**Product**
A battery-electric survey quadcopter with two removable side battery pods, for mapping and inspection crews.

**Why**
Crews fly many short jobs a day. They lose time when a battery change restarts the aircraft, or when a new sensor needs another airframe.

**Goals and limits**
- Payload: up to 1 kg and 75 mm tall, hung from four M3 threads on a 60 mm square.
- Standard camera: 70 g, body 46 x 56 x 19 mm, 1/4-20 thread, looking straight down. It needs a clear view of 54° across and 38° fore and aft.
- Flight: 25 minutes with the camera, drawing 440 W from 21.6 V nominal, which customers' chargers serve.
- Mass: 2,670 g with batteries and camera.
- Thrust reserve: every rotor can give at least 1.4 times its hover thrust at full payload.
- Size: within 1.1 x 1.1 m with propellers turning, and 400 mm high.
- Batteries: changed by hand, without tools, while the aircraft stays powered.
- Safety: propulsion can be cut by hand from below the rotors, and by radio, even if the flight controller has failed.
- Landing: touchdown at 1 m/s with full payload.
- Weather: light rain and dew.

**Volume and cost**
- 60 aircraft a year, built to order.
- A premium product. Cost matters less than flight time and repair.

**Maker**
- A small drone workshop that assembles by hand.
- No budget for injection moulds.
- It cannot cut carbon sheet.

# The design

## What the aircraft must lift and survive

At the target mass, 1 kg in place of the camera makes 3.6 kg, or 8.8 N a rotor. The load cases are full thrust on every arm, a 1 m/s landing with 1 kg, and one pack feeding the aircraft during a change.

## Decisions

**1. Propellers set the flight time.** For the same lift, ideal hover power falls as diameter grows. I take 381 mm (15 x 5) propellers. With 13 inch ones, 440 W would become 440 x 15/13 = 508 W. The front arms sweep 19° forward and the rear arms 40° back. The closest tips, at the rear, clear each other by 108 mm.

**2. Motors drive directly.** A 4010 outrunner of 380 rpm/V gives 0.025 N m/A: 0.3 N m continuously at 12 A, 0.4 N m at 16 A, and 18 N of thrust at 6,200 rpm. The speed controller is rated at 40 A. Two 4 x 11 x 4 bearings stand 18.5 mm apart, and a head on the shaft takes the thrust.

**3. Arms are sized for bending.** They are bought 20 x 18 carbon tubes. Full thrust acts 230 mm outside the outer root clamp, which makes 18 N x 0.23 m = 4.1 N m, about 17 MPa on the section through the pin hole. The tube's own bending lifts the rotor about 0.28 mm. A 16 x 14 tube would bend twice as far. Split aluminium clamps hold the tube, and a 2 mm pin at each end sets the rotor upright, so that does not depend on friction. The speed controller's leads run inside.

**4. The frame is a closed box.** One 2 mm plate would be simpler, but two 1 mm plates with their middles 25 mm apart have some 470 times its bending stiffness (2 x 12.5² against 2³/12). They act together only if they cannot shift on each other, so two milled spars and two bulkheads join them. Carbon sheet is ruled out. The plates are 7075-T6, which also takes heat from the radio and the brake resistor.

**5. Housings carry no thrust.** A milled 6061 channel runs from the tube's saddle to the motor, with the speed controller on it. Printed tray and cowl only cover it. The tray is open under the motor, for cooling and draining.

**6. Either pack can fly the aircraft.** Each pack has six 21700 cells in series: 21.6 V and 5 Ah. Full payload takes 31 A at the target mass and about 38 A at the estimated one, and the cells bear 45 A. How long one pack can carry that in its closed pod without overheating isn't shown, and must be worked out. An ideal diode for each pack lets one leave while the other feeds the bus.

**7. Slots carry the pods, not the plugs.** Hanging a 0.5 kg pod on its plug would work the contacts loose. Two T-slots 66 mm apart carry it, and the socket floats 0.5 mm each way. The pod slides up 21 mm onto two latches, which let go only when both are pinched. A spring pushes an unlatched pod 9 mm out, so a missed latch shows. A released pod slides 30 mm and lands on a hook. Pods lean 23°, close to the legs' 29°, so each dock can be screwed to the landing gear at top and foot.

**8. Legs start at the frame.** Legs under the motors would put landings into the arms. These go into the spars instead. They are 16 x 14 tubes on 600 mm skids, 432 mm apart. The cross tube lies at 183 mm, which leaves 87 mm under the payload frame. Seen from the lens it begins 25° off vertical, and the lens needs 19°. A strut braces the left side, and two short stays the right T fitting.

**9. Payload and camera hang on separate dampers.** Four dampers of 4 N/mm carry the 1.5 mm 7075 payload frame. With 1 kg it sags 9.8/16 = 0.6 mm and swings at 20 Hz. The light camera would swing too fast on those, so its cradle has four gel dampers of 0.25 N/mm, for 18 Hz. The rotors hover at 62 Hz or more. Two shoulder screws catch the frame, 3 mm below it, if a damper tears. Larger payloads replace the cradle, with the belly bay left off.

**10. The stop bypasses the flight controller.** A latching button under the tail and the radio's switch output both open the drive switches. The avionics stay on.

**11. Water is led out or sealed off.** A foam gasket closes each pod lid, soft compound fills the plug's pocket, and pods and housings have drains.

## Making 60 a year

- Shells, fittings, docks and brackets: sintered PA12. It needs no mould, and makes hollow walls and latch arms in one piece.
- Plates: laser-cut 7075, anodised.
- Spars, bulkheads, clamps and motor plates: milled 6061. One root clamp half serves 16 places, head to tail.
- Propeller adapters: turned. Washers, cell links and gaskets: laser-cut.
- Skid caps: EPDM from one small two-part press mould.
- Light lenses: printed in PETG.
- Eject springs: coiled from stainless wire. Circuit boards: FR4.
- Bought: tubes, motors, speed controllers, propellers, cells, plugs, dampers, avionics and screws.

## Assembly and service

1. Fit dampers, pilot's camera, antenna post, brake resistor, button, power board and payload frame to the lower plate.
2. Add the two sides with spars, panels, cheeks and rails.
3. Finish and wire each arm on the bench, lay it on the plate and plug it in.
4. Set the bulkheads over the leads, then close the box with the upper plate, which carries the avionics.
5. Bond the landing gear on a jig, screw it on as one, and add the docks.
6. Hang the camera, fit the bay, antenna and clips, then the canopy.
7. Slide on the packs, see that each motor turns the right way, and take the packs off again. Balance each propeller on a 4 mm shaft, with tape on the lighter blade, and fit the propellers last.

The bay comes off with two hand-turned clips, but the antenna must be unscrewed first.

## Check against the brief

- **Mass, 2,670 g: missed.** Two packs at 496 g, four rotors at 69 g and 1,790 g of airframe make about 3,060 g, before leads. With leads, some 500 g, and whatever the stiffer arms add, must come out of the airframe: shells, landing gear and milled parts have to be redrawn lighter, and their strength worked out again. If that falls short, what mass would the buyer accept?
- **Payload, 1 kg: to be tested.** The aircraft then weighs about 4.1 kg with leads. The pods sit forward, so the centre of mass lies some 25 mm ahead of the rotors' middle, and a front rotor lifts about 11 N. That takes 0.4 x 11/18 = 0.24 N m, against 0.3 N m continuous.
- **Thrust reserve, 1.4: not shown on nearly empty packs.** At 6,200 rpm it is 18/11 = 1.6 at the front rotors. The 15.4 N needed takes about 5,740 rpm, or 15.1 V plus the windings' drop. That drop and the packs' lowest voltage under load must be measured, and the charge kept for landing set to suit.
- **25 minutes at 440 W: missed at the estimated mass.** At the target mass, hover at 20 A is 432 W, and 85% of 10 Ah lasts 25.5 minutes. At 3.17 kg, with leads, it would take about 26 A, for just under 20 minutes. With 1 kg, 38 A leaves only about 13 minutes. The lighter airframe would cure the miss by only half a minute, so the hover current must be measured. What it cannot shed, larger propellers on longer arms must make up, within 1.1 m; they turn slower and take more torque, so thrust reserve, arm modes and dampers must then be worked out again.
- **Supply, 21.6 V: met,** 6 x 3.6 V. The pack's plug has no balance contacts, so how customers' chargers connect and balance the cells has still to be designed.
- **Size: met,** 960 x 900 mm over the propellers, 362 mm high.
- **Payload height and threads: met,** 87 mm of room; four M3 nuts on a 60 mm square.
- **Camera view: met** fore and aft, where the lens needs 19° and nothing begins before 22°. Across, 27° reaches 127 mm from the middle at ground level, inside the skids. The camera fits: the cradle's walls stand 46.4 mm apart, and the 1/4-20 screw enters 4.5 mm.
- **Battery change: met,** by hand, with the other pack feeding the aircraft. Press the stop button in first, since hands work close to the front rotors.
- **Stop: to be tested** with the flight controller disabled.
- **Landing: to be tested.** The payload frame's end bars are estimated at 390 MPa, against 503. That leaves out fatigue at their laser-cut edges over many landings a day, which must be calculated before release.
- **Rain and dew: to be tested.**
- **Cost: not costed.**

One more weakness is vibration. The arms' modes are estimated at 72 to 84 Hz, and with 1 kg the rotors turn at about 77 Hz. The propellers are balanced before they go on, and the dampers must keep the rest from the sensors. Balancing leaves the arms in resonance, which could shake a drive loose and bring the aircraft down. Tubes and roots must be stiffened until their modes lie clear of the hover speeds, at some cost in mass.

The model that follows has none of these changes yet. It cannot be released before the arms are stiffer and the airframe lighter; the propellers wait on the new mass.

design.py (build123d, millimetres) builds the pieces and their assembly, and ends with product, the parts list, where each made piece names the folder of its shop programs. Its other words: bodies: what moves as one, the first standing still; joins: how the copies of a body hold; joints: a tree, each at 0 in the pose drawn; after: joints that move first; holds_by: the pair that keeps a setting, or hand, or load; stops: copies that meet at the end of a range; followers: pushed along until they touch; springs: their two ends; cables: drawn only; order: each copy with the way it comes from, and how far; show: about six seconds of the product at work; comes_out: pulls right out; limbs: a latch, tab or flap that bends as part of its piece; carries: the load of its use; yearly: how many are made in a year; spec: the ratings, loads, sizes and flows of such a product; drives: what moves each axis; tools: tool points with their payload; balances: it walks, flies, swims or balances. Part 1 of 3:

FILE: design.py
"""Survey quadcopter with two side battery pods. The nose points to -y;"left" pieces lie on +x."""
import functools
from math import atan, copysign, cos, degrees, pi, radians, sin, tan

from build123d import *


WALL, SKIN = 1.2, 1  # printed shells; those that only cover
GAP = 0.2  # between printed faces
BOND = 2 * GAP  # on the diameter of a bonded socket
LEAD_IN = 0.4
M3, M3_CLEAR, M3_DRILL, INSERT_D, INSERT_L = 3, 3.4, 2.5, 4, 5
SMALL_PILOT, SMALL_CLEAR, SMALL_HEAD, SMALL_BOSS = 1.7, 2.4, 4.6, 5  # for 2.2 tapping screws
LARGE_PILOT, LARGE_BOSS = 2.3, 8  # for 2.9 tapping screws
PAD_W, PAD_L, PAD_T, PAD_FITTED = 5, 16, 3, 2  # foam under the pods' lids

# Arms. The hull's pieces measure z from the arms' level, an arm's pieces x from its rotor's axis.
ARM_Z = 302
FRONT_ARM, REAR_ARM = (-169, 19, 306), (45, 40, 319)  # y where the axis meets the middle, sweep, reach
ARM_D, TUBE_WALL, ARM_L, ARM_END = 20, 1, 216, -55
CLAMP_W, CLAMP_H, CLAMP_T, CLAMP_BORE, CLAMP_GAP, CLAMP_PITCH = 33, 12, 6, 20.05, 0.3, 27
ROOT_CLAMPS, TIP_CLAMP, TIP_CLAMP_T, CLAMP_STEP, CLAMP_CROWN = (-266, -232.5), -63, 16, 10.4, 4
ROOT_EAR, CAP_EAR, CAP_SCREWS = 10, 7.5, (-3.5, 3.5)  # under the heads of screws that are tightened to 0.3 N m
ARM_PINS, PIN_D, PIN_L, PIN_SLIP = (ROOT_CLAMPS[1], TIP_CLAMP), 2, 6, 2.05  # a pin under each end of the tube sets the rotor's axis upright
KEY_HOLE, TUBE_GROMMET, GROMMET_GRIP = 3, (16.8, 4, 1), 0.4  # way for the hex key; bore, length and flange
SLEEVE_X, SLEEVE_Z, SLEEVE_W, SLEEVE_END = (-271, -220), (-15, 17.2), 36, 8
SLEEVE_SCREWS = [(-224, -13), (-224, 13)]

# Centre frame: a closed box of two plates, two spars and two bulkheads. A full roll command moves a motor 0.5 and tilts it 0.1 degree
PLATE_T, PLATE_INSET, PLATE_R, EAR_SLOT, WINDOW_R = 1, 1.5, 1.75, 4, 7.5
PLATE_BREAK = 0.25  # outline and windows of both plates are broken on both faces, for hands and leads
BELLY, DECK = -CLAMP_H - PLATE_T, CLAMP_H + PLATE_T  # the plates' outer faces
# Canopy rows: z, nose y and half width, shoulder y, half width, hip y, tail half width and y, corner radius
CANOPY = [(DECK, -197, 31, -165, 56, 61, 26, 96, 3), (26, -193, 29, -161, 54, 58, 25, 93, 6), (39, -183, 27, -150, 48, 47, 23, 81, 10),
          (52, -169, 26, -138, 41, 20, 20, 52, 14), (60, -154, 23, -128, 32, -20, 14, 6, 16)]
NOSE_Y, HULL_W, TAIL_W, TAIL_Y = [CANOPY[0][k] for k in (1, 4, 6, 7)]
SKIRT_Z, SKIRT_W, LUG_T = -17, 40, 2
NOSE_GROOVES = [(-14, 17, 26), (-20, 2, 14)]  # x, z, length
NOSE_DOUBLER = (2, 16)  # thickness, height
TAIL_VENTS = [(0, z, 34, 2) for z in (17, 20.5, 24, 27.5)]  # x, z, width, height: the outlet behind the radio
POST_X, CANOPY_POSTS, GEAR_PITCH = 50.5, (-132, 51.5), 68
SPAR_T, SPAR_WEB, SPAR_POST, SPAR_ROOT, SPAR_THREAD = 6, 0.8, 6, 1, (7, 8.5)  # the radius at a post's root; tapped and drilled depth
BULKHEADS, BULKHEAD_SCREWS, BULKHEAD_R = (-156, 43), (4, 43), 3  # their places along the hull; x of the screws in crown and feet
BULKHEAD = [(7, CLAMP_H), (7, 9.6), (34, -6), (46, -6), (46, -CLAMP_H), (40, -CLAMP_H), (9, 6)]  # x, z: an arch over the arms' leads
LEAD_NOTCH, PANEL_SCREW = (17, 3, 2.5), (-8, 0)  # width, floor and radius of the way for a pack's leads; y, z
LOWER_WINDOWS = [(0, -112, 36, 26), (0, -67, 34, 16), (0, -35, 34, 18), (0, 9, 52, 44)]  # x, y, width, length
UPPER_WINDOWS = [(0, -100, 44, 26), (0, -55, 26, 30), (0, 4, 56, 40)]  # the avionics' leads come up through them
CHEEK_SIDE = [(-168, -26), (-163, 0), (-149, 25), (-64, 25), (-56, 16), (-59, 3), (-109, -26)]  # y, z
CHEEK_X, CHEEK_SEAT = 85, 1.5
CHEEK_HOLES = [(-141, 4), (-140, -9), (-95, -5)]  # y, z
RAIL_D, RAIL_WALL, RAIL_L, RAIL_X, RAIL_Y, RAIL_Z, RAIL_POST, SPIGOT = 16, 0.5, 200, 84, -151, 36, 5, 10

# Belly bay
BAY_PLAN, BAY_RAKE = [(54, -179), (49, -85), (41, 53)], 7  # the end face leans forward by the rake
BAY_FLOOR, BAY_RIM, BAY_SEAM = -54, -17, 20
BAY_VENT = [(-116, BAY_RIM), (-80, BAY_FLOOR + 4), (-36, BAY_FLOOR + 4), (-36, BAY_RIM)]  # y, z; open beside each leg
BAY_PEGS, PEG_D, PEG_L = [(49, -150), (38.5, 36)], 3, 6
WINDOW_Y, WINDOW_D, EYE_Z, EYE = -15, 28, -36, (9, 6)
BAY_NOTCH, BAY_DASH = (-26, -20, 4), (-39, -20, 10)  # x, z, width of the small hole under the rim, and of the groove beside it
GRILLES, GRILLE_SLOT, GRILLE_PITCH = [(36, -146, 22, 10), (38, -88, 9, 11)], 0.8, 3  # x, y, width and count of the slots that let air in through the floor
BAY_RIBS, CROSS_RIB = (30, -130, -6, 16), 9  # x, front and rear end, height; the height of the cross rib, and of the others behind it
# A bay clip turns on a leg socket, from whose middle its pivot is measured. Its blade points along CLIP_HEADING when shut
CLIP_AT, CLIP_HEADING, CLIP_TURN, CLIP_T, CLIP_HUB, CLIP_BLADE = (60, -18), 155, 65, 3, 8.5, (26, 14, 1.8)  # the hub's radius; the blade's length, width and thickness
CLIP_TAIL, CLIP_POST, CLIP_STOP, DETENT = (-95, 16, 4, 8), 9, (105, 7.3, 2.4), (22, 4, 0.6)  # angle from the blade, length, width, height; angle, radius, diameter; place, ball's radius, height
CLIP_Z, CLIP_SHOULDER, WAVE_GAP, BLADE_ROOT, BLADE_SWING = BAY_FLOOR - 0.1, 4, 2, 9, 2.6  # the blade gives with 8 N as its detent rides out
ANTENNA_AT, ANTENNA_D, ANTENNA_L, ANTENNA_HOLE = (39, -41), 9, 52, 10.6
SMA_D, SMA_HEX, SMA_L, SMA_COUPLING = 6.35, 8, 9, (9.2, 7.5, 4.5)  # SMA jack, 1/4-36; the antenna's coupling nut: diameter, length, thread
ANTENNA_POST, JACK_Z, JACK_SEAT = (41, -49.5, 10, 6), -46.5, (12, 2, 1.5)  # x, y, width, length; the seat's diameter, thickness and rim
POST_SCREWS = [(ANTENNA_POST[0] + s * SMALL_BOSS / 2, ANTENNA_POST[1]) for s in (-1, 1)]

# Landing gear. A leg's pieces measure z along the leg, from the skid's axis.
LEG_Y, SKID_X, SKID_Z, SPLAY = -54, 216, 10.5, 29
LEG_D, LEG_L, LEG_START, SKID_D, SKID_L = 16, 303, 8, 12, 600
SOCKET_MOUTH, SOCKET_W, SOCKET_WALL, SOCKET_IN, SOCKET_FLANGE = 275, 26, 3, 47, 9
SOCKET_SCREWS, WING_W = [(POST_X, s * GEAR_PITCH / 2) for s in (-1, 1)], 8.6
GEAR_POSTS = [LEG_Y + y for _, y in SOCKET_SCREWS]
SPAR_POSTS = sorted([*BULKHEADS, *GEAR_POSTS, CANOPY_POSTS[0]])
CROSS_Z, CROSS_L, BRACE_D, BRACE_TOP, BRACE_DOWN, BRACE_REACH = 183, 210, 23, 12, 22, 32
BRACE_BLEND = [(-26, 9.8, 0.2), (-12, 10, 1.6), (2, 9, 6.5)]  # along the cross tube, half width, drop: the right fitting flares into its leg's barrel
TEE_D, TEE_L, TEE_NECK_D, TEE_H, TEE_FRONT, TEE_END = 17, 80, 20, 48, 26, (7.6, 20)  # radius and length of the barrel's tapered ends
STAY_D, STAY_L, STAY_TOP, STAY_LEAN, STAY_LUG = 2, 46, (10.8, 46), 34, (4.6, 6)
SKID_SLEEVE = [(0, 10), (20, 10), (34, 10.4), (44, 9), (78, 8.6), (80, 7.6)]  # along the skid, radius
SLEEVE_LOBE = [(2, 4), (16, 6.5), (32, 7.5), (37, 6.5), (40, 3.5)]  # the same, on its inner side
STRUT_D, STRUT_TOP, STRUT_FOOT, STRUT_L, STRUT_LUG = 10, (108, -54, 172), (197, -80, 18), 174, 13
CAP_D, CAP_L, CAP_DEPTH, CAP_RIM, CAP_MOUTH, CAP_DRAFT, CAP_GRIP = 2 * SKID_Z, 38, 32, 15, 17, 0.6, 0.5  # widest at the rim, from which it tapers to its mouth
TIE_X, TIE_W, TIE_TAIL = -17, 3.6, 28

# Pods: x outward from the inner face, z up from the floor
POD_AT, POD_LEAN, POD_T, POD_W, POD_H, LID_H = (131, -47, 205), 23, 51, 82, 89, 7
LID_SCREWS = [(POD_T / 2 + x, y) for x in (-21.5, 21.5) for y in (-37, 37)]
LID_BOSS, LID_COLLAR, LID_SEAT = 7, (4.4, 0.6), 3  # collars centre the lid and stop it on its gasket: diameter, depth in the case
LID_RECESS, LID_CLEAR, LID_HEAD = 5.2, 2.8, 5  # room for collar, screw (ISO 273 coarse) and head: two prints differ by 0.4 from corner to corner
GASKET_W, GASKET_T, GASKET_FITTED = 2, 2, 1.3  # its edge is the lid's dark seam
RAIN_RIB, DRAIN = (10, 19), (3, 2.4, 2)  # the rib's point and half width; a drain's width, depth and height
# A pod hangs in two T-slots 66 apart, and two ribs tie its shoes together
SHOES, SHOE_NECK, SHOE_W, SHOE_LEAD, SLIDE = [(2, 5, 2.4), (68, 11, 3)], 23, 29, 2.4, 21  # each shoe's lower end, depth and flange; the shoes are as long as the slide
POD_RIB, DOUBLER, OVERTRAVEL, SLIDE_SPARE = (8, 1.5), (48, 1.3, 31), 0.6, 9  # from the middle, width; lower end, thickness, half width; how far a pod goes past its latches, and past its slots
# A pod that is let go slides onto a hook, which enters the hollow under its upper shoe; it is lifted 7 and taken off sideways
HOOK_BACK, HOOK_W, HOOK_H, HOOK_LEAD, HOOK_PLAY = -7.8, 14, 6, 1.5, 1
DOCK_BACK, DOCK_FOOT, DOCK_SEAT, DOCK_W, DOCK_PLAY, DOCK_SCREWS, FOOT_SCREW = -15.5, -8.4, 1.6, 35, 0.2, [(2.2, 74), (2.2, 85)], 33
# Two latches, which let go only when both are pinched, with 8 to 14 N; their seats are hooked so that the load draws them shut
LATCH_Y, LATCH_T, LATCH_ROOT, LATCH_SEAT, BARB, LATCH_HOOK, LATCH_SWING, LATCH_PAD, CATCH_H = 24, 3, 90, 50, 2.2, 6, 3.5, (60, 71, 4), 5
EJECT_X, EJECT_WIRE, EJECT_D, EJECT_COILS, EJECT_FREE, EJECT_FITTED, EJECT_PEG = -2.7, 0.6, 4.6, 14, 25, 16, 13  # 11 N on the latches; an unlatched pod is pushed 9 out
PLUG_X, PLUG, NOSE, PLUG_SOCKET_H, PLUG_PITCH = -5.5, (8, 20, 7.4), (5.6, 17.6, 7), 12, 10
PLUG_EARS, PLUG_EAR, PLUG_FLOAT, FLOAT_SHOULDER = 13.4, (34, 2), 0.5, (3, 2.2)  # the socket's mounting holes, its flange, its play each way, and its screws' shoulders
DOCK_TOP = POD_H + OVERTRAVEL + PLUG_SOCKET_H
PLUG_TOP = DOCK_TOP + PLUG_EAR[1]
LID_LEGS = [s * ((POD_W - PAD_W) / 2 - GASKET_W - 2 * GAP) for s in (-1, 1)]
CELL_D, CELL_L, CELL_PITCH, CELL_POCKET = 21.3, 70.7, 22.4, 21.7  # 21700 cell
CELLS = [(x * CELL_PITCH / 2, y * CELL_PITCH) for x, y in ((-1, -1), (1, -1), (1, 0), (-1, 0), (-1, 1), (1, 1))]  # in series
HOLDER_H, HOLDER_LIP, HOLDER_POST, HOLDER_R = 5, 1, 2.5, 11.9
CELL_SEAT = (6, 6, 3)  # one in the corner of floor and wall under each cell: reach from the outside, width, height
HOLDER_POSTS = [(0, -CELL_PITCH / 2), (0, CELL_PITCH / 2)]
CELL_Z = WALL + CELL_SEAT[2] + HOLDER_LIP
CELL_TOP = CELL_Z + CELL_L
PACK_BOARD, PACK_BOARD_Z, BOARD_T = (46, 66), CELL_TOP + HOLDER_LIP + HOLDER_POST, 1.6  # its tongue carries the plug
TONGUE_ROOM, PIN_WELL = 1, 3  # under the tongue and under the plug's pins; potting compound fills both
PACK_PAD, LEAD_HOLE, GROOVE_X = PLUG_X - POD_T / 2, 2.9, 20  # the plug's pins, their holes, and where thin leads climb between the cells
STRIP_W, STRIP_L, STRIP_T, WELD_SLOT = 10, 32, 0.3, (7, 1)
TAB_Y, TAB_FOOT, TAB_H, TAB_R, TAB_SLOT = 29, 12, 7.5, 0.5, (11.4, 1)  # the tabs stand in plated slots of the pack board
TAB_SLOTS = [(s * CELL_PITCH / 2, s * (TAB_Y + TAB_SLOT[1] / 2)) for s in (1, -1)]

# Rotor drives. A motor's pieces measure z from its plate.
# Housing rows: z, radius round the motor, half width of the neck, lean of the wall from upright (at the top edge, the mean of wall and roof)
HOUSING = [(-18, 25.5, 14.5, 90), (-16.5, 28, 16.8, 45), (-14.5, 29.4, 18, 18), (-10, 30.6, 18.5, 5), (-4, 31, 18.5, 0), (2, 31, 18.5, 0), (7, 30.5, 18.2, -12), (11, 29.4, 16, -40), (13.4, 28.2, 12.5, -60)]
HOUSING_FLOOR, NECK_TOP, HOUSING_TOP, HOUSING_SEAM, RECESS_D = HOUSING[0][0], HOUSING[-1][0], 19, 0, 49
HOUSING_GROOVE, RECESS_RIM = (-6, 1.2, 0.5, -21), (1.5, 0.6, 2.5)  # z, width, depth, where it runs out; the rim's width, and its height outside and inside
NECK_X, NECK_END, NECK_BLEND, NECK_CORNER = -75, 1.6, 14, 5
NECK_DRAINS, NECK_DRAIN_H = [(-22.5, 0, 9, 28), *[(NECK_X, y, 4, 4) for y in (-9, 9)]], 2  # x, y, length, width: a gap in the rim, and two slots in the end wall
MOUNT_T, MOUNT_D, MOUNT_W, MOUNT_BORE, MOUNT_VENT = 2, 42, 32.8, 11, (13, 7)  # the vents' distance from the axis and diameter
MOUNT_UNDER, MOUNT_END, MOUNT_R = -CLAMP_H - MOUNT_T, TIP_CLAMP - TIP_CLAMP_T / 2, 3
MOUNT_RIB, MOUNT_REBATE = (1.5, -4.5, 5), (ARM_END - 1.5, 9.5, -6.5)  # thickness, top and front end; front end, inner side and top
HOUSING_LUG, HOUSING_LUG_ANGLE, HOUSING_SEAT, HOUSING_WEB, BELL_GAP, NECK_SCREW = 25.4, 50, 1.4, 4, 2, (-51, 11.4)
HOUSING_SCREWS = [(x, s * y) for x, y in ((HOUSING_LUG * cos(radians(HOUSING_LUG_ANGLE)), HOUSING_LUG * sin(radians(HOUSING_LUG_ANGLE))), NECK_SCREW) for s in (-1, 1)]
MOTOR_D, MOTOR_H, MOTOR_PCD, MOTOR_BASE, SHAFT_D = 45, 32, 25, (36, 4.5), 4  # four M3 on a 25 mm circle
STATOR_D, STATOR_Z, STATOR_TUBE, SLOTS, MAGNETS = 40, (10, 22), 14, 18, 24
BEARING_D, BEARING_W, BEARING_Z = 11, 4, (3, 21.5)  # 694ZZ
ADAPTER_D, ADAPTER_H, PILOT_H, PROP_PITCH, WASHER_T = 18, 12.5, 3, 12, 1.5  # 4 mm pilot, two M3 12 mm apart
ADAPTER_BORE, ADAPTER_BREAK, PILOT_D, PROP_CLEAR = 5, 0.3, SHAFT_D - 0.04, 3.2
PROP_D, PROP_LEAD, HUB_H = 381, 127, 6
BLADE = [(10, 15, 5), (24, 14, 4), (40, 22, 3.2), (65, 34, 2.8), (100, 31, 2.2), (140, 24, 1.6), (172, 16, 1.2), (PROP_D / 2, 7, 0.8)]  # radius, chord, thickness
PROP_ANGLES, PROP_HANDS = (52, -20, 92, 10), (1, -1, 1, -1)  # 1: anticlockwise from above
ESC_X, ESC, PHASE_PLUG, PHASE_NOSE = -40.5, (14, 28, 7), (8, 12, 5), (5, 10, 3.6)
LIGHT_X, LENS_D, LENS_DROP = -37, 20, 13.5
LIGHT_BOARD, LIGHT_TAIL, LIGHT_BOARD_T, LIGHT_GAP, LIGHT_PAD, WIRE_PITCH, GROMMET = 17.4, 8, 1, 0.3, -14, 3.6, (5, 6.5)

# Avionics and payload
POWER_BOARD, POWER_Y, BOARD_SQUARE, SPACER_H = (90, 96), -50, 45, 6  # M3 on a 45 mm square
PACK_WIRE_Z, PACK_PAD_X, PACK_DATA_X, FEED_X, FEED_PITCH, SIGNAL_X, SIGNAL_ARCH = 6, 36, 24, 14, 5, 26, (21.5, -4.5)
PILOT_PLUGS, RADIO_PLUG, STOP_X, BRAKE_X = [(x, -65.5) for x in (-12.5, 1.25, 15.5)], (0, -15), 34.5, -37
PILOT_Y, PILOT_CASE, PILOT_ROWS, DAMPER_D, DAMPER_H, DAMPER_STUD = -50, (54, 54, 14), (4, 10), 8, 8, 5
PAYLOAD_Y, PAYLOAD_SQUARE, PAYLOAD_T, PAYLOAD_RIM, PAYLOAD_ENDS, CLINCH_HOLE = -5, 60, 1.5, 5, (22, 46), 4.2  # four free M3 nuts on a 60 mm square
CATCH_SCREW, CATCH_HOLE, CATCH_PAD = (5, 14, 10), 8, 1.5  # shoulder's diameter and length, head: they catch the payload if its dampers tear. 1 kg reaches their pads at 4.8 g
CATCH_EDGE = 8  # from a catch screw to the end of the payload frame, whose end bars take the landings
TRIPOD_D, CAMERA, CAMERA_LENS, CAMERA_GRAMS = 6.35, (46, 56, 19), (24, 10), 70  # 1/4-20
CRADLE_T, CRADLE_BAR, CRADLE_WALL, CRADLE_PAD = 2, 14, (1.6, 6), 9  # the walls' thickness and height
POWER_Z, PAYLOAD_Z = -CLAMP_H + SPACER_H, BELLY - DAMPER_H - PAYLOAD_T
RECEIVER_Y, RECEIVER, MAST_H, MAST_PITCH = -128, (38, 11), 18, 24
RADIO_Y, RADIO, RADIO_PITCH = 63, (57, 30, 13), 48
EYE_Y, EYE_CAMERA, BRACKET_PITCH = -170, (14, 12, 14), 10
BUTTON_Y, BUTTON_D = 80, 12
BRAKE_OHMS, BRAKE_AMPS = 0.68, 12  # the resistor, and the current to which each speed controller limits its braking
RESISTOR_Y, RESISTOR, RESISTOR_FEET = 58, (19, 11, 10), (14.3, 15.9, 2.4)  # body; the holes' pitch along and across it, and the feet's thickness

ON = (Align.CENTER, Align.CENTER, Align.MIN)
UNDER = (Align.CENTER, Align.CENTER, Align.MAX)
FLIP = Rot(180, 0, 0)
HULL = Pos(0, 0, ARM_Z)
# Rotors 1 to 4: front right, front left, rear left, rear right
TIPS = [Location((0, y, 0), (0, 0, angle)) * Pos(reach, 0, 0) for (y, _, reach), angle in
        ((FRONT_ARM, 180 + FRONT_ARM[1]), (FRONT_ARM, -FRONT_ARM[1]), (REAR_ARM, REAR_ARM[1]), (REAR_ARM, 180 - REAR_ARM[1]))]
ARMS = [HULL * tip for tip in TIPS]
MOTORS = [arm * Pos(0, 0, -CLAMP_H) for arm in ARMS]
ROTORS = [Pos(motor.position) * Rot(0, 0, angle) for motor, angle in zip(MOTORS, PROP_ANGLES)]
SIDES = [Location((0, LEG_Y, 0), (0, 0, turn)) for turn in (0, 180)]  # left, right
LEG = Location((SKID_X, 0, SKID_Z), (0, -SPLAY, 0))
LEGS = [side * LEG for side in SIDES]
CLIP = Location((*CLIP_AT, CLIP_Z), (0, 0, CLIP_HEADING))
SOCKETS = [HULL * side for side in SIDES]
BRACE = Pos(SKID_X - (CROSS_Z - SKID_Z) * tan(radians(SPLAY)), 0, CROSS_Z)
PODS = [Location((0, POD_AT[1], 0), (0, 0, turn)) * Location((POD_AT[0], 0, POD_AT[2]), (0, -POD_LEAN, 0)) for turn in (0, 180)]
BLOCKS = [pod * Pos(POD_T / 2, 0, 0) for pod in PODS]
THERMISTOR = Location((*CELLS[3], CELL_Z + CELL_L / 2), (0, 0, 50))
STAYS = [Location((0, s * STAY_TOP[0], STAY_TOP[1]), (180 + s * STAY_LEAN, 0, 0)) for s in (-1, 1)]
STRUT = Location(Plane(STRUT_TOP, z_dir=Vector(STRUT_FOOT) - Vector(STRUT_TOP)))


def at(place, x=0, y=0, z=0):
    """A point of that place, in the frame that the place lies in."""
    return tuple((place * Pos(x, y, z)).position)


def square(side, y=0):
    return [(i * side / 2, y + j * side / 2) for i in (-1, 1) for j in (-1, 1)]


def polar(radius, angle):
    return radius * cos(radians(angle)), radius * sin(radians(angle))


def both(points):
    """The points, and their mirror images across the middle."""
    return [(s * x, y) for s in (1, -1) for x, y in points]


def closed(half):
    """The outline of which this is the +x half."""
    return half + [(-x, y) for x, y in reversed(half)]


def outline(points, radius=0, inset=0, plane=Plane.XY):
    """A polygon, drawn in by inset, with rounded corners."""
    with BuildSketch(plane) as s:
        Polygon(*points, align=None)
        if inset:
            offset(amount=-inset, kind=Kind.INTERSECTION)
        if radius:
            fillet(s.vertices(), radius)
    return s.sketch


def discs(centres, d, plane=Plane.XY):
    with BuildSketch(plane) as s:
        with Locations(*centres):
            Circle(d / 2)
    return s.sketch


def panes(windows, radius, plane=Plane.XY):
    """Rectangles (x, y, width, length) with rounded corners."""
    with BuildSketch(plane) as s:
        for x, y, width, length in windows:
            with Locations((x, y)):
                RectangleRounded(width, length, radius) if radius else Rectangle(width, length)
    return s.sketch


def level(z):
    return Plane.XY.offset(z)


def turned(points, place=Location()):
    """The solid that a profile of (radius, z) gives about the place's z axis."""
    with BuildPart() as p:
        revolve(outline(points, plane=Plane.XZ), Axis.Z)
    return p.part.moved(place)


def dome(radius, rise, place):
    """The cap of a ball, standing on the place's plane."""
    with BuildPart() as p:
        with Locations((0, 0, rise - radius)):
            Sphere(radius)
        split(bisect_by=Plane.XY)
    return p.part.moved(place)


def bore(d, depth, place, through=False):
    """A socket along the place's z axis, with a lead-in at its mouth (at both, if it goes through)."""
    r = d / 2
    end = [(r, depth - LEAD_IN), (r + LEAD_IN, depth)] if through else [(r, depth)]
    return turned([(0, 0), (r + LEAD_IN, 0), (r, LEAD_IN), *end, (0, depth)], place)


# ---------------------------------------------------------------- centre frame

def hull_plan(row, inset=0, z=None):
    height, nose, nose_w, shoulder, width, hip, tail_w, tail, radius = row
    return outline(closed([(nose_w, nose), (width, shoulder), (width, hip), (tail_w, tail)]), radius - inset, inset, level(height if z is None else z))


def sleeve_room():
    """What the four root sleeves take from canopy and side panels."""
    with BuildPart() as p:
        with Locations(*[tip * Pos(SLEEVE_X[0] - WALL, 0, SLEEVE_Z[1] + GAP) for tip in TIPS]):
            Box(80, SLEEVE_W + 2 * GAP, 50, align=(Align.MIN, Align.CENTER, Align.MAX))
    return p.part


def plate_outline(ear_end):
    """Half of a centre plate: nose, front ear, flank, rear ear, tail."""
    root, w, edge = SLEEVE_X[0] - PLATE_INSET, CLAMP_W / 2, HULL_W - PLATE_INSET
    front, rear = [lambda x, y, tip=tip: at(tip, x, y)[:2] for tip in TIPS[1:3]]
    to_edge = lambda ear, y: ear(root + (edge - ear(root, y)[0]) / (ear(root + 1, y)[0] - ear(root, y)[0]), y)
    corner = to_edge(front, w + EAR_SLOT)
    return [(front(root, -w)[0] - EAR_SLOT, NOSE_Y + PLATE_INSET), front(root, -w), front(ear_end, -w), front(ear_end, w), front(root - PLATE_R, w), front(root - PLATE_R, w + EAR_SLOT), (corner[0] - 4, corner[1] + 1.5), (edge, corner[1] + 6),
            (edge, rear(root, -w - EAR_SLOT)[1] - 2), rear(root - 2 * PLATE_R, -w), rear(ear_end, -w), rear(ear_end, w), rear(root, w), (TAIL_W - 2 * EAR_SLOT, TAIL_Y - PLATE_INSET)]


# A root clamp is two like halves, head to tail: each has a step for one screw's head, and a thread for the other screw and for its plate
ROOT_PLACES = [tip * Location((x, 0, 0), (0, 0, 180 * ((j + k) % 2))) for k, tip in enumerate(TIPS) for j, x in enumerate(ROOT_CLAMPS)]
LOWER_CLAMP_HOLES, UPPER_CLAMP_HOLES = [[at(place, 0, s * CLAMP_PITCH / 2)[:2] for place in ROOT_PLACES] for s in (-1, 1)]
END_POSTS, MID_POSTS, PANEL_POSTS = [both([(POST_X, y) for y in posts]) for posts in (CANOPY_POSTS, GEAR_POSTS, CANOPY_POSTS[1:])]
# The spars' other threads take the gear's and the canopy's screws
UPPER_FRAME_SCREWS, LOWER_FRAME_SCREWS = [both([(POST_X, y) for y in SPAR_POSTS if y not in taken]) + both([(x, y) for y in BULKHEADS]) for taken, x in zip((CANOPY_POSTS, GEAR_POSTS), BULKHEAD_SCREWS)]
SPAR_HOLES = [*CHEEK_HOLES, PANEL_SCREW]
BRACKET_SCREWS, MAST_SCREWS, RADIO_SCREWS = both([(BRACKET_PITCH / 2, EYE_Y)]), both([(MAST_PITCH / 2, RECEIVER_Y)]), both([(RADIO_PITCH / 2, RADIO_Y)])
RESISTOR_SCREWS = [(-s * RESISTOR_FEET[1] / 2, RESISTOR_Y + s * RESISTOR_FEET[0] / 2) for s in (-1, 1)]
PAYLOAD_CATCHES = [(0, PAYLOAD_Y + s * PAYLOAD_ENDS[1]) for s in (-1, 1)]
PAYLOAD_DAMPERS = both([(PAYLOAD_ENDS[0], y) for _, y in PAYLOAD_CATCHES])
# The holes of each plate, by diameter
LOWER_HOLES = {M3_CLEAR: LOWER_CLAMP_HOLES + LOWER_FRAME_SCREWS + PANEL_POSTS + MID_POSTS + square(BOARD_SQUARE, POWER_Y) + PAYLOAD_DAMPERS + both(BAY_PEGS), KEY_HOLE: UPPER_CLAMP_HOLES, CLINCH_HOLE: PAYLOAD_CATCHES,
               SMALL_CLEAR: [at(tip, x, y)[:2] for tip in TIPS for x, y in [*SLEEVE_SCREWS, (ARM_PINS[0], 0)]] + BRACKET_SCREWS + RESISTOR_SCREWS + POST_SCREWS, BUTTON_D + GAP: [(0, BUTTON_Y)]}
UPPER_HOLES = {M3_CLEAR: UPPER_CLAMP_HOLES + UPPER_FRAME_SCREWS + END_POSTS + square(BOARD_SQUARE, PILOT_Y) + RADIO_SCREWS, SMALL_CLEAR: MAST_SCREWS, KEY_HOLE: LOWER_CLAMP_HOLES}
PAYLOAD_HOLES = {CLINCH_HOLE: square(PAYLOAD_SQUARE, PAYLOAD_Y), M3_CLEAR: PAYLOAD_DAMPERS, CATCH_HOLE: PAYLOAD_CATCHES}


def flat_plate(edge, windows, holes, thickness=PLATE_T):
    with BuildPart() as p:
        extrude(edge, thickness, dir=(0, 0, 1))
        extrude(panes(windows, WINDOW_R), thickness, mode=Mode.SUBTRACT)
        for d, centres in holes.items():
            extrude(discs(centres, d), thickness, mode=Mode.SUBTRACT)
    return p.part


def make_lower_plate():
    return flat_plate(outline(closed(plate_outline(SLEEVE_X[1])), PLATE_R), LOWER_WINDOWS, LOWER_HOLES)


def make_upper_plate():
    return flat_plate(outline(closed(plate_outline(SLEEVE_X[1] - SLEEVE_END - GAP)), PLATE_R), UPPER_WINDOWS, UPPER_HOLES)


def spar_profile():
    """A spar from the side, with the notch that the panel lines."""
    (width, floor, radius), lining = LEAD_NOTCH, WALL + GAP
    with BuildSketch() as s:
        add(panes([(sum(BULKHEADS) / 2, 0, BULKHEADS[1] - BULKHEADS[0] + SPAR_POST, 2 * CLAMP_H)], 0))
        add(panes([(POD_AT[1], CLAMP_H, width + 2 * lining, 2 * (CLAMP_H - floor + lining))], radius + lining), mode=Mode.SUBTRACT)
    return s.sketch


def make_left_spar():
    """The frame's side wall: a web, and five posts that are tapped from both ends."""
    back, (tapped, drilled), posts = POST_X + SPAR_T / 2, SPAR_THREAD, [(POST_X, y) for y in SPAR_POSTS]
    with BuildPart() as p:
        extrude(Plane.YZ.offset(back) * spar_profile(), -SPAR_T)
        extrude(panes([(back - SPAR_WEB - SPAR_T, (a + b) / 2, 2 * SPAR_T, b - a - SPAR_POST) for a, b in zip(SPAR_POSTS, SPAR_POSTS[1:])], SPAR_ROOT), CLAMP_H, both=True, mode=Mode.SUBTRACT)
        extrude(discs(SPAR_HOLES, SMALL_CLEAR, Plane.YZ.offset(back)), -SPAR_WEB, mode=Mode.SUBTRACT)
        for s in (-1, 1):
            extrude(discs(posts, M3, level(s * CLAMP_H)), -s * tapped, mode=Mode.SUBTRACT)
            extrude(discs(posts, M3_DRILL, level(s * CLAMP_H)), -s * drilled, mode=Mode.SUBTRACT)
    return p.part


def make_right_spar():
    return mirror(make_left_spar(), Plane.YZ)


def bulkhead_profile():
    with BuildSketch() as s:
        Polygon(*closed(BULKHEAD)[::-1], align=None)
        fillet([s.vertices().sort_by_distance(corner)[0] for corner in both([BULKHEAD[k] for k in (1, 2, -1)])], BULKHEAD_R)
    return s.sketch


def make_bulkhead():
    """Keeps the plates from shifting sideways on each other, so that the frame twists as a closed box."""
    with BuildPart() as p:
        extrude(Plane.XZ * bulkhead_profile(), SPAR_T / 2, both=True)
        extrude(discs(both([(x, 0) for x in BULKHEAD_SCREWS]), M3), CLAMP_H, both=True, mode=Mode.SUBTRACT)
    return p.part


def make_payload_plate():
    """A frame with four pressed-in nuts. What does not fit the bay hangs from the same nuts, with the bay left off."""
    side, x, y = PAYLOAD_SQUARE / 2 + PAYLOAD_RIM, PAYLOAD_ENDS[0] + PAYLOAD_RIM, PAYLOAD_ENDS[1] + CATCH_EDGE
    edge = closed([(x, PAYLOAD_Y - y), (side, PAYLOAD_Y - side + 2), (side, PAYLOAD_Y + side - 2), (x, PAYLOAD_Y + y)])
    windows = [(0, PAYLOAD_Y, PAYLOAD_SQUARE - 2 * PAYLOAD_RIM, 2 * (PAYLOAD_ENDS[1] - 7)), (0, WINDOW_Y, PAYLOAD_SQUARE - PAYLOAD_RIM, 2 * CRADLE_BAR)]  # the cradle's bar swings in the second
    return flat_plate(outline(edge, 4), windows, PAYLOAD_HOLES, PAYLOAD_T)


def make_camera_cradle():
    """Straddles the camera, and hangs it on four dampers at the level of its middle; the walls keep it from turning. z from the camera's tripod face."""
    studs, (wall, height), seat = square(PAYLOAD_SQUARE, PAYLOAD_Y), CRADLE_WALL, CRADLE_T - DAMPER_H
    inside = CAMERA[0] / 2 + GAP
    with BuildPart() as p:
        extrude(panes([(0, WINDOW_Y, 2 * (inside + wall), CRADLE_BAR)], 0), CRADLE_T)
        chamfer(p.edges().filter_by(Axis.Y).group_by(Axis.Z)[-1], 1)
        extrude(panes([(s * (inside + wall / 2), WINDOW_Y, wall, CRADLE_BAR) for s in (-1, 1)], 0), seat)
        extrude(panes([(s * (inside + wall / 2), PAYLOAD_Y, wall, PAYLOAD_SQUARE + CRADLE_PAD) for s in (-1, 1)], 0, level(seat)), -height)
        with BuildSketch(level(seat)):
            add(discs(studs, CRADLE_PAD))
            add(panes([((x + copysign(inside, x)) / 2, y, abs(x) - inside, CRADLE_PAD) for x, y in studs], 0))
        extrude(amount=-CRADLE_T)
        extrude(discs(studs, M3_CLEAR, level(seat)), -CRADLE_T, mode=Mode.SUBTRACT)
        extrude(discs([(0, WINDOW_Y)], TRIPOD_D + BOND), CRADLE_T, mode=Mode.SUBTRACT)
    return p.part


def clamp_profile(ear, crown):
    """Half of a tube clamp, seen along the tube; its back lies at -CLAMP_H."""
    w = CLAMP_W / 2
    back = [(w, -ear), (CLAMP_CROWN, -CLAMP_H)] if crown else [(w, -CLAMP_H)]
    with BuildSketch() as s:
        Polygon(*closed([(w, -CLAMP_GAP / 2), *back])[::-1], align=None)
        Circle(CLAMP_BORE / 2, mode=Mode.SUBTRACT)
    return s.sketch


def clamp(length, screws, stepped, ear, crown=False, pin=False):
    """The tube's axis is x. screws: their places along it. stepped: the sides that take the heads; the others are tapped through."""
    with BuildPart() as p:
        extrude(Plane.YZ * clamp_profile(ear, crown), length / 2, both=True)
        for s in (-1, 1):
            extrude(discs([(x, s * CLAMP_PITCH / 2) for x in screws], M3_CLEAR if s in stepped else M3), -CLAMP_H, mode=Mode.SUBTRACT)
        for s in stepped:
            extrude(panes([(0, s * (CLAMP_STEP + 4), length, 8)], 0, level(-ear)), -CLAMP_H, mode=Mode.SUBTRACT)
        if pin:
            extrude(discs([(0, 0)], PIN_D), -CLAMP_H, mode=Mode.SUBTRACT)
    return p.part


def make_root_clamp():
    return clamp(CLAMP_T, [0], [1], ROOT_EAR, pin=True)


def make_motor_cap():
    return clamp(TIP_CLAMP_T, CAP_SCREWS, [-1, 1], CAP_EAR, crown=True)


def tube(d, length, wall=TUBE_WALL):
    with BuildPart() as p:
        with BuildSketch():
            Circle(d / 2)
            Circle(d / 2 - wall, mode=Mode.SUBTRACT)
        extrude(amount=length)
    return p.part


def make_arm_tube():
    """z from its root; both pin holes lie on +x."""
    with BuildPart() as p:
        add(tube(ARM_D, ARM_L))
        extrude(discs([(0, x - ARM_END + ARM_L) for x in ARM_PINS], PIN_SLIP, Plane.YZ), ARM_D, mode=Mode.SUBTRACT)
    return p.part


def make_side_rail():
    return tube(RAIL_D, RAIL_L, RAIL_WALL)


def make_root_sleeve():
    (inner, outer), (low, high) = SLEEVE_X, SLEEVE_Z
    inside = CLAMP_W + 2 * GAP
    with BuildPart() as p:
        extrude(panes([(0, (low + high) / 2, SLEEVE_W, high - low)], 0, Plane.YZ.offset(inner)), outer - inner)
        fillet(p.edges().filter_by(Axis.X).group_by(Axis.Z)[-1], 1.5)
        # Open below: the lower plate's ear closes it
        extrude(panes([(0, low, inside, 2 * (high - WALL - low))], 0, Plane.YZ.offset(inner)), outer - inner - SLEEVE_END, mode=Mode.SUBTRACT)
        extrude(panes([(0, low, inside, 2 * (-CLAMP_H - low))], 0, Plane.YZ.offset(inner)), outer - inner, mode=Mode.SUBTRACT)
        extrude(panes([(0, (high - WALL) / 2, inside, high - WALL)], 0, Plane.YZ.offset(inner)), outer - inner - 2, mode=Mode.SUBTRACT)
        # Slotted, to drop over a finished arm
        with BuildSketch(Plane.YZ.offset(outer)):
            SlotCenterPoint((0, low), (0, 0), ARM_D + 2 * GAP)
        extrude(amount=-SLEEVE_END, mode=Mode.SUBTRACT)
        extrude(discs(SLEEVE_SCREWS, SMALL_PILOT, level(-CLAMP_H)), 9, mode=Mode.SUBTRACT)
    return p.part


def make_canopy():
    lugs = END_POSTS
    with BuildPart() as p:
        outside = loft([hull_plan(row) for row in CANOPY])
        loft([hull_plan(row, SKIN, row[0] - SKIN * (k + 1) / len(CANOPY)) for k, row in enumerate(CANOPY)], mode=Mode.SUBTRACT)
        # Screw wells
        add(extrude(discs(lugs, LARGE_BOSS + 0.6, level(DECK)), 30, mode=Mode.PRIVATE) & outside)
        extrude(discs(lugs, 6.2, level(DECK + LUG_T)), 40, mode=Mode.SUBTRACT)
        extrude(discs(lugs, M3_CLEAR, level(DECK)), LUG_T, mode=Mode.SUBTRACT)
        # A doubler backs the nose where its skirt hangs from it
        add((outside - Pos(0, NOSE_DOUBLER[0], 0) * outside) & extrude(panes([(0, NOSE_Y, 2 * CANOPY[0][2], 20)], 0, level(DECK)), NOSE_DOUBLER[1], mode=Mode.PRIVATE))
        # Skirts close nose and tail
        with BuildSketch(level(DECK)):
            add(hull_plan(CANOPY[0], z=0))
            add(hull_plan(CANOPY[0], WALL, 0), mode=Mode.SUBTRACT)
            Rectangle(2 * SKIRT_W, 500, mode=Mode.INTERSECT)
        extrude(amount=SKIRT_Z - DECK)
        add(sleeve_room(), mode=Mode.SUBTRACT)
        for x, z, length in NOSE_GROOVES:
            nose = section(p.part, level(z), mode=Mode.PRIVATE).bounding_box().min.Y
            extrude(panes([(x, z, length, 0.8)], 0, Plane.XZ.offset(-nose - 0.4)), 2, mode=Mode.SUBTRACT)
        extrude(panes(TAIL_VENTS, 0.9, Plane.XZ.offset(-TAIL_Y - 1)), 12, mode=Mode.SUBTRACT)
    return p.part


def rail_post(y, way, foot):
    """A post at y that closes the side rail's end; its spigot points along way."""
    plane = Plane.XZ.offset(-y)
    r = RAIL_D / 2 - RAIL_WALL - BOND / 2
    with BuildPart() as p:
        extrude(discs([(RAIL_X, RAIL_Z)], RAIL_D, plane), way * RAIL_POST)
        extrude(outline([(RAIL_X + 4, RAIL_Z - 4), (RAIL_X - 4, RAIL_Z + 4), *foot], plane=plane), RAIL_POST, dir=(0, -way, 0))
        add(turned([(r - 1.5, 0), (r, 0), (r, SPIGOT - 0.6), (r - 0.6, SPIGOT), (r - 1.5, SPIGOT)], Location((RAIL_X, y, RAIL_Z), (-90 * way, 0, 0))))
    return p.part


def make_left_panel():
    post, side, (width, floor, radius) = PANEL_POSTS[:1], Plane.YZ.offset(HULL_W), LEAD_NOTCH
    spar = POST_X + SPAR_T / 2 - HULL_W
    with BuildPart() as p:
        with BuildSketch(level(BELLY)):
            add(hull_plan(CANOPY[0], z=0))
            add(hull_plan(CANOPY[0], WALL, 0), mode=Mode.SUBTRACT)
            with Locations((SKIRT_W, 0)):
                Rectangle(100, 500, align=(Align.MIN, Align.CENTER), mode=Mode.INTERSECT)
        extrude(amount=DECK - BELLY)
        add(sleeve_room(), mode=Mode.SUBTRACT)
        # A post between the plates carries the rail's rear end, and four pads lie on the spar
        extrude(discs(post, LARGE_BOSS, level(-CLAMP_H)), 2 * CLAMP_H)
        extrude(panes([(HULL_W - 2.5, y, 4, LARGE_BOSS - 1) for _, y in post], 0, level(-CLAMP_H)), 2 * CLAMP_H)
        extrude(discs(post, LARGE_PILOT, level(-CLAMP_H)), 2 * CLAMP_H, mode=Mode.SUBTRACT)
        extrude(discs(post, INSERT_D, level(CLAMP_H)), -INSERT_L - 1, mode=Mode.SUBTRACT)
        extrude(discs(SPAR_HOLES, SMALL_BOSS, side), spar)
        extrude(discs(SPAR_HOLES, SMALL_CLEAR, side), spar, mode=Mode.SUBTRACT)
        # Notch for the pack's leads, open above so that they lift out with the power board; its lining keeps them off the spar's edge
        with BuildSketch(side):
            add(panes([(POD_AT[1], CLAMP_H, width + 2 * WALL, 2 * (CLAMP_H - floor + WALL))], radius + WALL))
            Rectangle(500, 2 * (CLAMP_H - GAP), mode=Mode.INTERSECT)
        extrude(amount=spar - SPAR_WEB - 1)
        extrude(panes([(POD_AT[1], DECK, width, 2 * (DECK - floor))], radius, side), -SPAR_T, mode=Mode.SUBTRACT)
        add(rail_post(RAIL_Y + RAIL_L, -1, [(HULL_W + 1, DECK), (HULL_W - 0.5, DECK), (HULL_W - 0.5, -4)]))
    return p.part


def make_right_panel():
    return mirror(make_left_panel(), Plane.YZ)


def cheek_wedge(inset):
    """The cheek's outside or, with an inset, the room in it, which is open toward the panel."""
    low, high = CHEEK_SIDE[0][1], CHEEK_SIDE[2][1]
    behind, slope = 2 * WALL, (high - DECK) / (CHEEK_X - HULL_W)
    front = outline([(HULL_W - behind, low), (HULL_W + WALL, low), (CHEEK_X, high), (HULL_W - behind, DECK - behind * slope)], inset=inset, plane=Plane.XZ)
    with BuildPart() as p:
        extrude(outline(CHEEK_SIDE, inset=inset, plane=Plane.YZ.offset(HULL_W - inset)), CHEEK_X, dir=(1, 0, 0))
        extrude(front, -NOSE_Y, dir=(0, -1, 0), mode=Mode.INTERSECT)
    return p.part


def make_left_cheek():
    side, wedge = Plane.YZ.offset(HULL_W), cheek_wedge(0)
    with BuildPart() as p:
        add(wedge)
        add(rail_post(RAIL_Y, 1, [(HULL_W + 6, 12), (HULL_W + 14, 2)]))
        add(cheek_wedge(SKIN), mode=Mode.SUBTRACT)
        add(extrude(discs(CHEEK_HOLES, SMALL_HEAD + 2, side), 30, mode=Mode.PRIVATE) & wedge)
        extrude(discs(CHEEK_HOLES, SMALL_HEAD, side.offset(CHEEK_SEAT)), 30, mode=Mode.SUBTRACT)
        extrude(discs(CHEEK_HOLES, SMALL_CLEAR, side), CHEEK_SEAT, mode=Mode.SUBTRACT)
    return p.part


def make_right_cheek():
    return mirror(make_left_cheek(), Plane.YZ)


# ---------------------------------------------------------------- belly bay

def bay_plan(z, inset):
    (width, front), *rest = BAY_PLAN
    return outline(closed([(width, front - BAY_RAKE * (z - BAY_FLOOR) / (BAY_RIM - BAY_FLOOR)), *rest]), 3 - inset, inset, level(z))

def make_belly_bay():
    front = Plane((0, BAY_PLAN[0][1], BAY_FLOOR), x_dir=(1, 0, 0), z_dir=(0, BAY_FLOOR - BAY_RIM, -BAY_RAKE))
    pegs, height = both(BAY_PEGS), BAY_RIM - BAY_FLOOR
    with BuildPart() as p:
        loft([bay_plan(BAY_FLOOR, 0), bay_plan(BAY_RIM, 0)], ruled=True)
        chamfer(p.edges().group_by(Axis.Z)[0], 0.8)
        loft([bay_plan(BAY_FLOOR + WALL, WALL), bay_plan(BAY_RIM + 1, WALL)], ruled=True, mode=Mode.SUBTRACT)
        # Posts hold the rim off the plate, for cooling air; their pegs locate the bay
        for x, y in pegs:
            add(turned([(0, BAY_FLOOR + 0.6), (3, BAY_FLOOR + 0.6), (3, BELLY), (PEG_D / 2, BELLY), (PEG_D / 2, BELLY + PEG_L - 1.5), (PEG_D / 2 - 0.8, BELLY + PEG_L), (0, BELLY + PEG_L)], Pos(x, y)))
        extrude(outline(BAY_VENT, plane=Plane.YZ), HULL_W, both=True, mode=Mode.SUBTRACT)
        # Ribs stiffen the floor between the vents, and lead the clips' push into it
        x, fore, aft, rib = BAY_RIBS
        for s in (-1, 1):
            profile = [(fore, 0), (aft, 0), (aft, CROSS_RIB), (LEG_Y + rib, CROSS_RIB), (LEG_Y, rib), (fore, rib)]
            extrude(outline([(y, BAY_FLOOR + WALL + z) for y, z in profile], plane=Plane.YZ.offset(s * x)), WALL / 2, both=True)
        extrude(panes([(0, LEG_Y, 2 * BAY_PLAN[-1][0] + 10, WALL)], 0, level(BAY_FLOOR + WALL)), CROSS_RIB)
        extrude(panes([(x, y + (k - (count - 1) / 2) * GRILLE_PITCH, width, GRILLE_SLOT) for x, y, width, count in GRILLES for k in range(count)], 0, level(BAY_FLOOR)), WALL, mode=Mode.SUBTRACT)
        # A dimple takes each shut clip's detent
        for side in SIDES:
            add(dome(*DETENT[1:], side * CLIP * Pos(DETENT[0], 0, 0)), mode=Mode.SUBTRACT)
        # Camera window with its shade
        extrude(discs([(0, WINDOW_Y)], WINDOW_D + 2 * WALL, level(BAY_FLOOR)), 6)
        add(bore(WINDOW_D, 7, Pos(0, WINDOW_Y, BAY_FLOOR)), mode=Mode.SUBTRACT)
        # The antenna's coupling nut stands free in this hole
        extrude(discs([ANTENNA_AT], ANTENNA_HOLE, level(BAY_FLOOR)), WALL, mode=Mode.SUBTRACT)
        # End face: pilot's eye, small hole and seam
        with BuildSketch(front):
            with Locations((0, EYE_Z - BAY_FLOOR)):
                SlotOverall(*EYE, rotation=90)
            with Locations((BAY_NOTCH[0], BAY_NOTCH[1] - BAY_FLOOR)):
                SlotOverall(BAY_NOTCH[2], 2)
        extrude(amount=2 * WALL, both=True, mode=Mode.SUBTRACT)
        extrude(panes([(BAY_DASH[0], BAY_DASH[1] - BAY_FLOOR, BAY_DASH[2], 0.8)], 0, front), 0.4, both=True, mode=Mode.SUBTRACT)
        # The seam is a groove, backed by a rib
        extrude(panes([(BAY_SEAM, height / 2, 3.6, height - 1.6)], 0, front.offset(-1)), -1)
        extrude(panes([(BAY_SEAM, height / 2, 1.4, height + 4)], 0, front), 0.9, both=True, mode=Mode.SUBTRACT)
    return p.part


def make_bay_clip():
    """A turn button: z from its upper face, its blade along x."""
    (length, width, blade), (angle, reach, thick, height), (stop, radius, peg), (place, ball, rise) = CLIP_BLADE, CLIP_TAIL, CLIP_STOP, DETENT
    with BuildPart() as p:
        extrude(panes([(length / 2, 0, length, width)], 4), -blade)
        chamfer(p.edges().group_by(Axis.Z)[-1], 0.6)
        Cylinder(CLIP_HUB, CLIP_T, align=UNDER)
        # The tail is the finger's tab; it dips under the socket
        with BuildSketch(mode=Mode.PRIVATE) as tail:
            SlotCenterPoint(polar((CLIP_HUB + reach - thick / 2 - 1) / 2, angle), polar(reach - thick / 2, angle), thick)
        add(extrude(tail.sketch, -height, mode=Mode.PRIVATE) - turned([(CLIP_HUB, 0), (reach + 1, 0), (reach + 1, -CLIP_T), (CLIP_HUB + CLIP_T, -CLIP_T)]))
        # The socket's peg runs in this notch, whose ends are the stops
        with BuildSketch():
            for r in (radius, radius + peg / 2):
                SlotArc(Edge.make_circle(r, start_angle=stop, end_angle=stop + CLIP_TURN), peg + 0.1)
        extrude(amount=-CLIP_T, mode=Mode.SUBTRACT)
        add(dome(ball, rise, Pos(place, 0, 0)))
        extrude(discs([(0, 0)], CLIP_SHOULDER + 0.3), -CLIP_T, mode=Mode.SUBTRACT)
    return p.part


def make_eye_bracket():
    """Hangs the pilot's camera under the lower plate."""
    width, _, height = EYE_CAMERA
    with BuildPart() as p:
        extrude(panes([(0, (BELLY + EYE_Z - height / 2 - WALL) / 2, width + 2 * WALL + BOND, BELLY - EYE_Z + height / 2 + WALL)], 0, Plane.XZ), 3, both=True)
        extrude(panes([(0, EYE_Z, width + BOND, height + BOND), (0, BELLY - 7, 4, 8)], 0, Plane.XZ), 3, both=True, mode=Mode.SUBTRACT)
        extrude(discs(both([(BRACKET_PITCH / 2, 0)]), SMALL_PILOT, level(BELLY)), -9, mode=Mode.SUBTRACT)
    return p.part


def make_antenna_post():
    """Holds the antenna's jack under the lower plate, with the bay on or off."""
    (x, y, width, length), (d, seat, rim) = ANTENNA_POST, JACK_SEAT
    with BuildPart() as p:
        extrude(panes([ANTENNA_POST], 1, level(BELLY)), JACK_Z - seat - BELLY)
        extrude(panes([(x, (BELLY + JACK_Z) / 2 - 1.5, width - 4, BELLY - JACK_Z - 14)], 2, Plane.XZ.offset(-y)), length, both=True, mode=Mode.SUBTRACT)
        with BuildSketch(level(JACK_Z - seat)):
            add(discs([ANTENNA_AT], d))
            add(panes([(x, (y + ANTENNA_AT[1]) / 2 - 1, width - 2, ANTENNA_AT[1] - y)], 0))
        extrude(amount=seat + rim)
        with BuildSketch(level(JACK_Z)):  # keeps the jack from turning
            with Locations(ANTENNA_AT):
                RegularPolygon((SMA_HEX + BOND) / 2, 6, major_radius=False)
        extrude(amount=rim, mode=Mode.SUBTRACT)
        extrude(discs([ANTENNA_AT], SMA_D + BOND, level(JACK_Z)), -seat, mode=Mode.SUBTRACT)
        extrude(discs(POST_SCREWS, SMALL_PILOT, level(BELLY)), -6.5, mode=Mode.SUBTRACT)
    return p.part


def make_receiver_mast():
    """Lifts the satellite receiver and its compass away from the power leads."""
    legs = both([(MAST_PITCH / 2, 0)])
    with BuildPart() as p:
        extrude(discs(legs, 6), MAST_H - 1)
        extrude(panes([(0, 0, MAST_PITCH, WALL)], 0, level(MAST_H - 8)), 7)
        extrude(discs([(0, 0)], RECEIVER[0] - 4, level(MAST_H)), -1.5)
        extrude(discs(legs, SMALL_PILOT), 9, mode=Mode.SUBTRACT)
    return p.part


# ---------------------------------------------------------------- landing gear

def make_leg_socket():
    """Built for the left leg, with y from the leg's plane and z from the arms' level."""
    leg, pod = HULL.inverse() * LEG, HULL.inverse() * SIDES[0].inverse() * PODS[0]
    dock_x = lambda z: POD_AT[0] + (DOCK_BACK - (z + ARM_Z - POD_AT[2]) * sin(radians(POD_LEAN))) / cos(radians(POD_LEAN))
    inner = at(leg, -LEG_D / 2 - SOCKET_WALL, 0, SOCKET_MOUTH)[::2]
    outer = at(leg, (DOCK_BACK - at(pod.inverse() * leg, 0, 0, SOCKET_MOUTH)[0]) / cos(radians(SPLAY - POD_LEAN)), 0, SOCKET_MOUTH)[::2]
    under = BELLY - SOCKET_FLANGE
    heel = (inner[0] - (under - inner[1]) * tan(radians(SPLAY)), under)
    with BuildPart() as p:
        extrude(outline([(SOCKET_IN, BELLY), (SOCKET_IN, under), heel, inner, outer, (dock_x(BELLY), BELLY)], plane=Plane.XZ), SOCKET_W / 2, both=True)
        # Wings spread a drag on the skid to two of the spar's posts
        extrude(panes([(SOCKET_IN + WING_W / 2, 0, WING_W, GEAR_PITCH + WING_W)], 3, level(BELLY)), -SOCKET_FLANGE)
        # Post for the bay's clip, with its web and the peg that stops it
        (x, y), (stop, radius, peg) = CLIP_AT, CLIP_STOP
        extrude(discs([CLIP_AT], CLIP_POST, level(CLIP_Z)), BELLY - CLIP_Z)
        extrude(panes([((SOCKET_IN + x) / 2, y / 2, x - SOCKET_IN, -y)], 0, level(BELLY)), -SOCKET_FLANGE)
        extrude(outline([(x, BELLY), (x, CLIP_Z + 4), (inner[0] + 1, inner[1] + 4), (x + 3, BELLY)], plane=Plane.XZ.offset(SOCKET_W / 2 + 2)), 3, dir=(0, 1, 0))
        with BuildSketch(Plane(CLIP)):
            SlotCenterPoint(polar(radius / 2, stop), polar(radius, stop), peg + 1.2)
        extrude(amount=3)
        extrude(discs([polar(radius, stop)], peg, Plane(CLIP)), 0.4 - CLIP_T)
        add(bore(LEG_D + BOND, LEG_START + LEG_L - SOCKET_MOUTH, leg * Pos(0, 0, SOCKET_MOUTH)), mode=Mode.SUBTRACT)
        extrude(discs(SOCKET_SCREWS, M3_CLEAR, level(BELLY)), -SOCKET_FLANGE, mode=Mode.SUBTRACT)
        extrude(discs([CLIP_AT], INSERT_D, level(CLIP_Z)), INSERT_L + 1.5, mode=Mode.SUBTRACT)
        # Pilots for the dock, on both hands
        pilots = {(LEG_Y - POD_AT[1] + s * (y + POD_AT[1] - LEG_Y), z) for y, z in DOCK_SCREWS for s in (1, -1)}
        extrude(discs(pilots, LARGE_PILOT, Plane(pod * Plane.YZ.offset(DOCK_BACK).location)), -7.5, mode=Mode.SUBTRACT)
    return p.part


def make_leg_sleeve():
    """Covers the leg from socket to brace, and carries the dock's foot; in the left pod's frame."""
    leg, floor = PODS[0].inverse() * LEGS[0] * Pos(0, 0, SOCKET_MOUTH - GAP) * FLIP, PODS[0].inverse() * Pos(0, 0, CROSS_Z + BRACE_TOP + GAP)
    r, b, screw = BRACE_D / 2, (LEG_D + BOND) / 2, [(LEG_Y - POD_AT[1], FOOT_SCREW)]
    with BuildPart() as p:
        add(turned([(0, 0), (r, 0), (r, 80), (0, 80)], leg))
        split(bisect_by=Plane(floor), keep=Keep.TOP)
        extrude(discs(screw, LARGE_BOSS, Plane.YZ.offset(DOCK_FOOT)), -8)
        # Bonded in three collars
        add(turned([(0, 0), (b, 0), (b, 6), (r - WALL, 8), (r - WALL, 21), (b, 23), (b, 33), (r - WALL, 35), (r - WALL, 54), (b, 56), (b, 80), (0, 80)], leg), mode=Mode.SUBTRACT)
        extrude(discs(screw, SMALL_PILOT, Plane.YZ.offset(DOCK_FOOT)), -9, mode=Mode.SUBTRACT)
    return p.part


def make_leg_tube():
    return tube(LEG_D, LEG_L)


def make_cross_tube():
    return tube(LEG_D, CROSS_L)


def make_skid_tube():
    return tube(SKID_D, SKID_L)


def make_strut():
    return tube(STRUT_D, STRUT_L)


def brace_fitting(strut):
    """Its origin is where leg and cross tube meet."""
    leg, cross, r = Rot(0, -SPLAY, 0), Location((-BRACE_REACH, 0, 0), (0, 90, 0)), BRACE_D / 2
    with BuildPart() as p:
        add(turned([(0, -BRACE_DOWN), (LEG_D / 2 + 1.5, -BRACE_DOWN), (r, -4), (r, 25), (0, 25)], leg))
        add(turned([(0, 0), (r - 1.8, 0), (r - 1, 2), (r - 1, BRACE_REACH), (0, BRACE_REACH)], cross))
        if strut:
            add(turned([(0, -6), (STRUT_LUG / 2, -6), (STRUT_LUG / 2, 8), (0, 8)], strut))
            add(bore(STRUT_D + BOND, 8, strut * Pos(0, 0, 8) * FLIP), mode=Mode.SUBTRACT)
        else:
            for x, width, drop in BRACE_BLEND:
                with BuildSketch(Plane.YZ.offset(x)):
                    with Locations((0, -drop)):
                        Ellipse(width, width + drop)
            loft()
        split(bisect_by=level(BRACE_TOP), keep=Keep.BOTTOM)
        add(bore(LEG_D + BOND, 60, leg * Pos(0, 0, -BRACE_DOWN)), mode=Mode.SUBTRACT)
        add(bore(LEG_D + BOND, CROSS_L / 2 - BRACE.position.X + BRACE_REACH, cross), mode=Mode.SUBTRACT)
    return p.part


def make_left_brace():
    return brace_fitting((SIDES[0] * BRACE).inverse() * STRUT)


def make_right_brace():
    return brace_fitting(None)


def tee(front, rear_r, stays=(), strut=None):
    """A T fitting whose barrel begins front before the leg."""
    skid, r, neck, (end, taper) = Location((0, -front, 0), (-90, 0, 0)), TEE_D / 2, TEE_NECK_D / 2, TEE_END
    with BuildPart() as p:
        with BuildSketch(level(1)):
            Ellipse(r - 0.8, 21)
        with BuildSketch(level(10)):
            Ellipse(neck - 0.8, 12.5)
        with BuildSketch(level(20)):
            Ellipse(neck - 0.5, neck - 0.4)
        loft()
        add(turned([(0, 2), (r - 1.5, 2), (neck, 12), (neck, TEE_H - 1), (neck - 0.6, TEE_H), (0, TEE_H)]))
        add(turned([(0, 0), (end - 0.2, 0), (end, 1), (r, taper), (r, TEE_L - taper), (rear_r, TEE_L - 1), (rear_r - 0.2, TEE_L), (0, TEE_L)], skid))
        for stay in stays:
            d, length = STAY_LUG
            extrude(discs([(0, 0)], d, Plane(stay)), length)
            extrude(discs([(0, 0)], d, Plane(stay).offset(STAY_L - length)), length + 1)
            extrude(discs([(0, 0)], STAY_D + BOND, Plane(stay).offset(-length)), length + STAY_L, mode=Mode.SUBTRACT)
        if strut:
            add(turned([(0, STRUT_L - 12), (STRUT_LUG / 2, STRUT_L - 12), (STRUT_LUG / 2, STRUT_L), (0, STRUT_L)], strut))
            lug, root = Vector(at(strut, z=STRUT_L - 6)), Vector(0, 10 - front, 0)
            extrude(discs([(0, 0)], STRUT_D, Plane(lug, z_dir=root - lug)), (root - lug).length)
            extrude(discs([(0, 0)], STRUT_D + BOND, Plane(strut)), STRUT_L + 30, mode=Mode.SUBTRACT)
        add(bore(SKID_D + BOND, TEE_L, skid, True), mode=Mode.SUBTRACT)
        add(bore(LEG_D + BOND, TEE_H - LEG_START, Pos(0, 0, TEE_H) * FLIP), mode=Mode.SUBTRACT)
    return p.part


def make_left_tee():
    return tee(TEE_FRONT, SKID_SLEEVE[0][1], strut=LEGS[0].inverse() * STRUT)


def make_right_tee():
    return tee(TEE_L / 2, TEE_END[0], stays=STAYS)
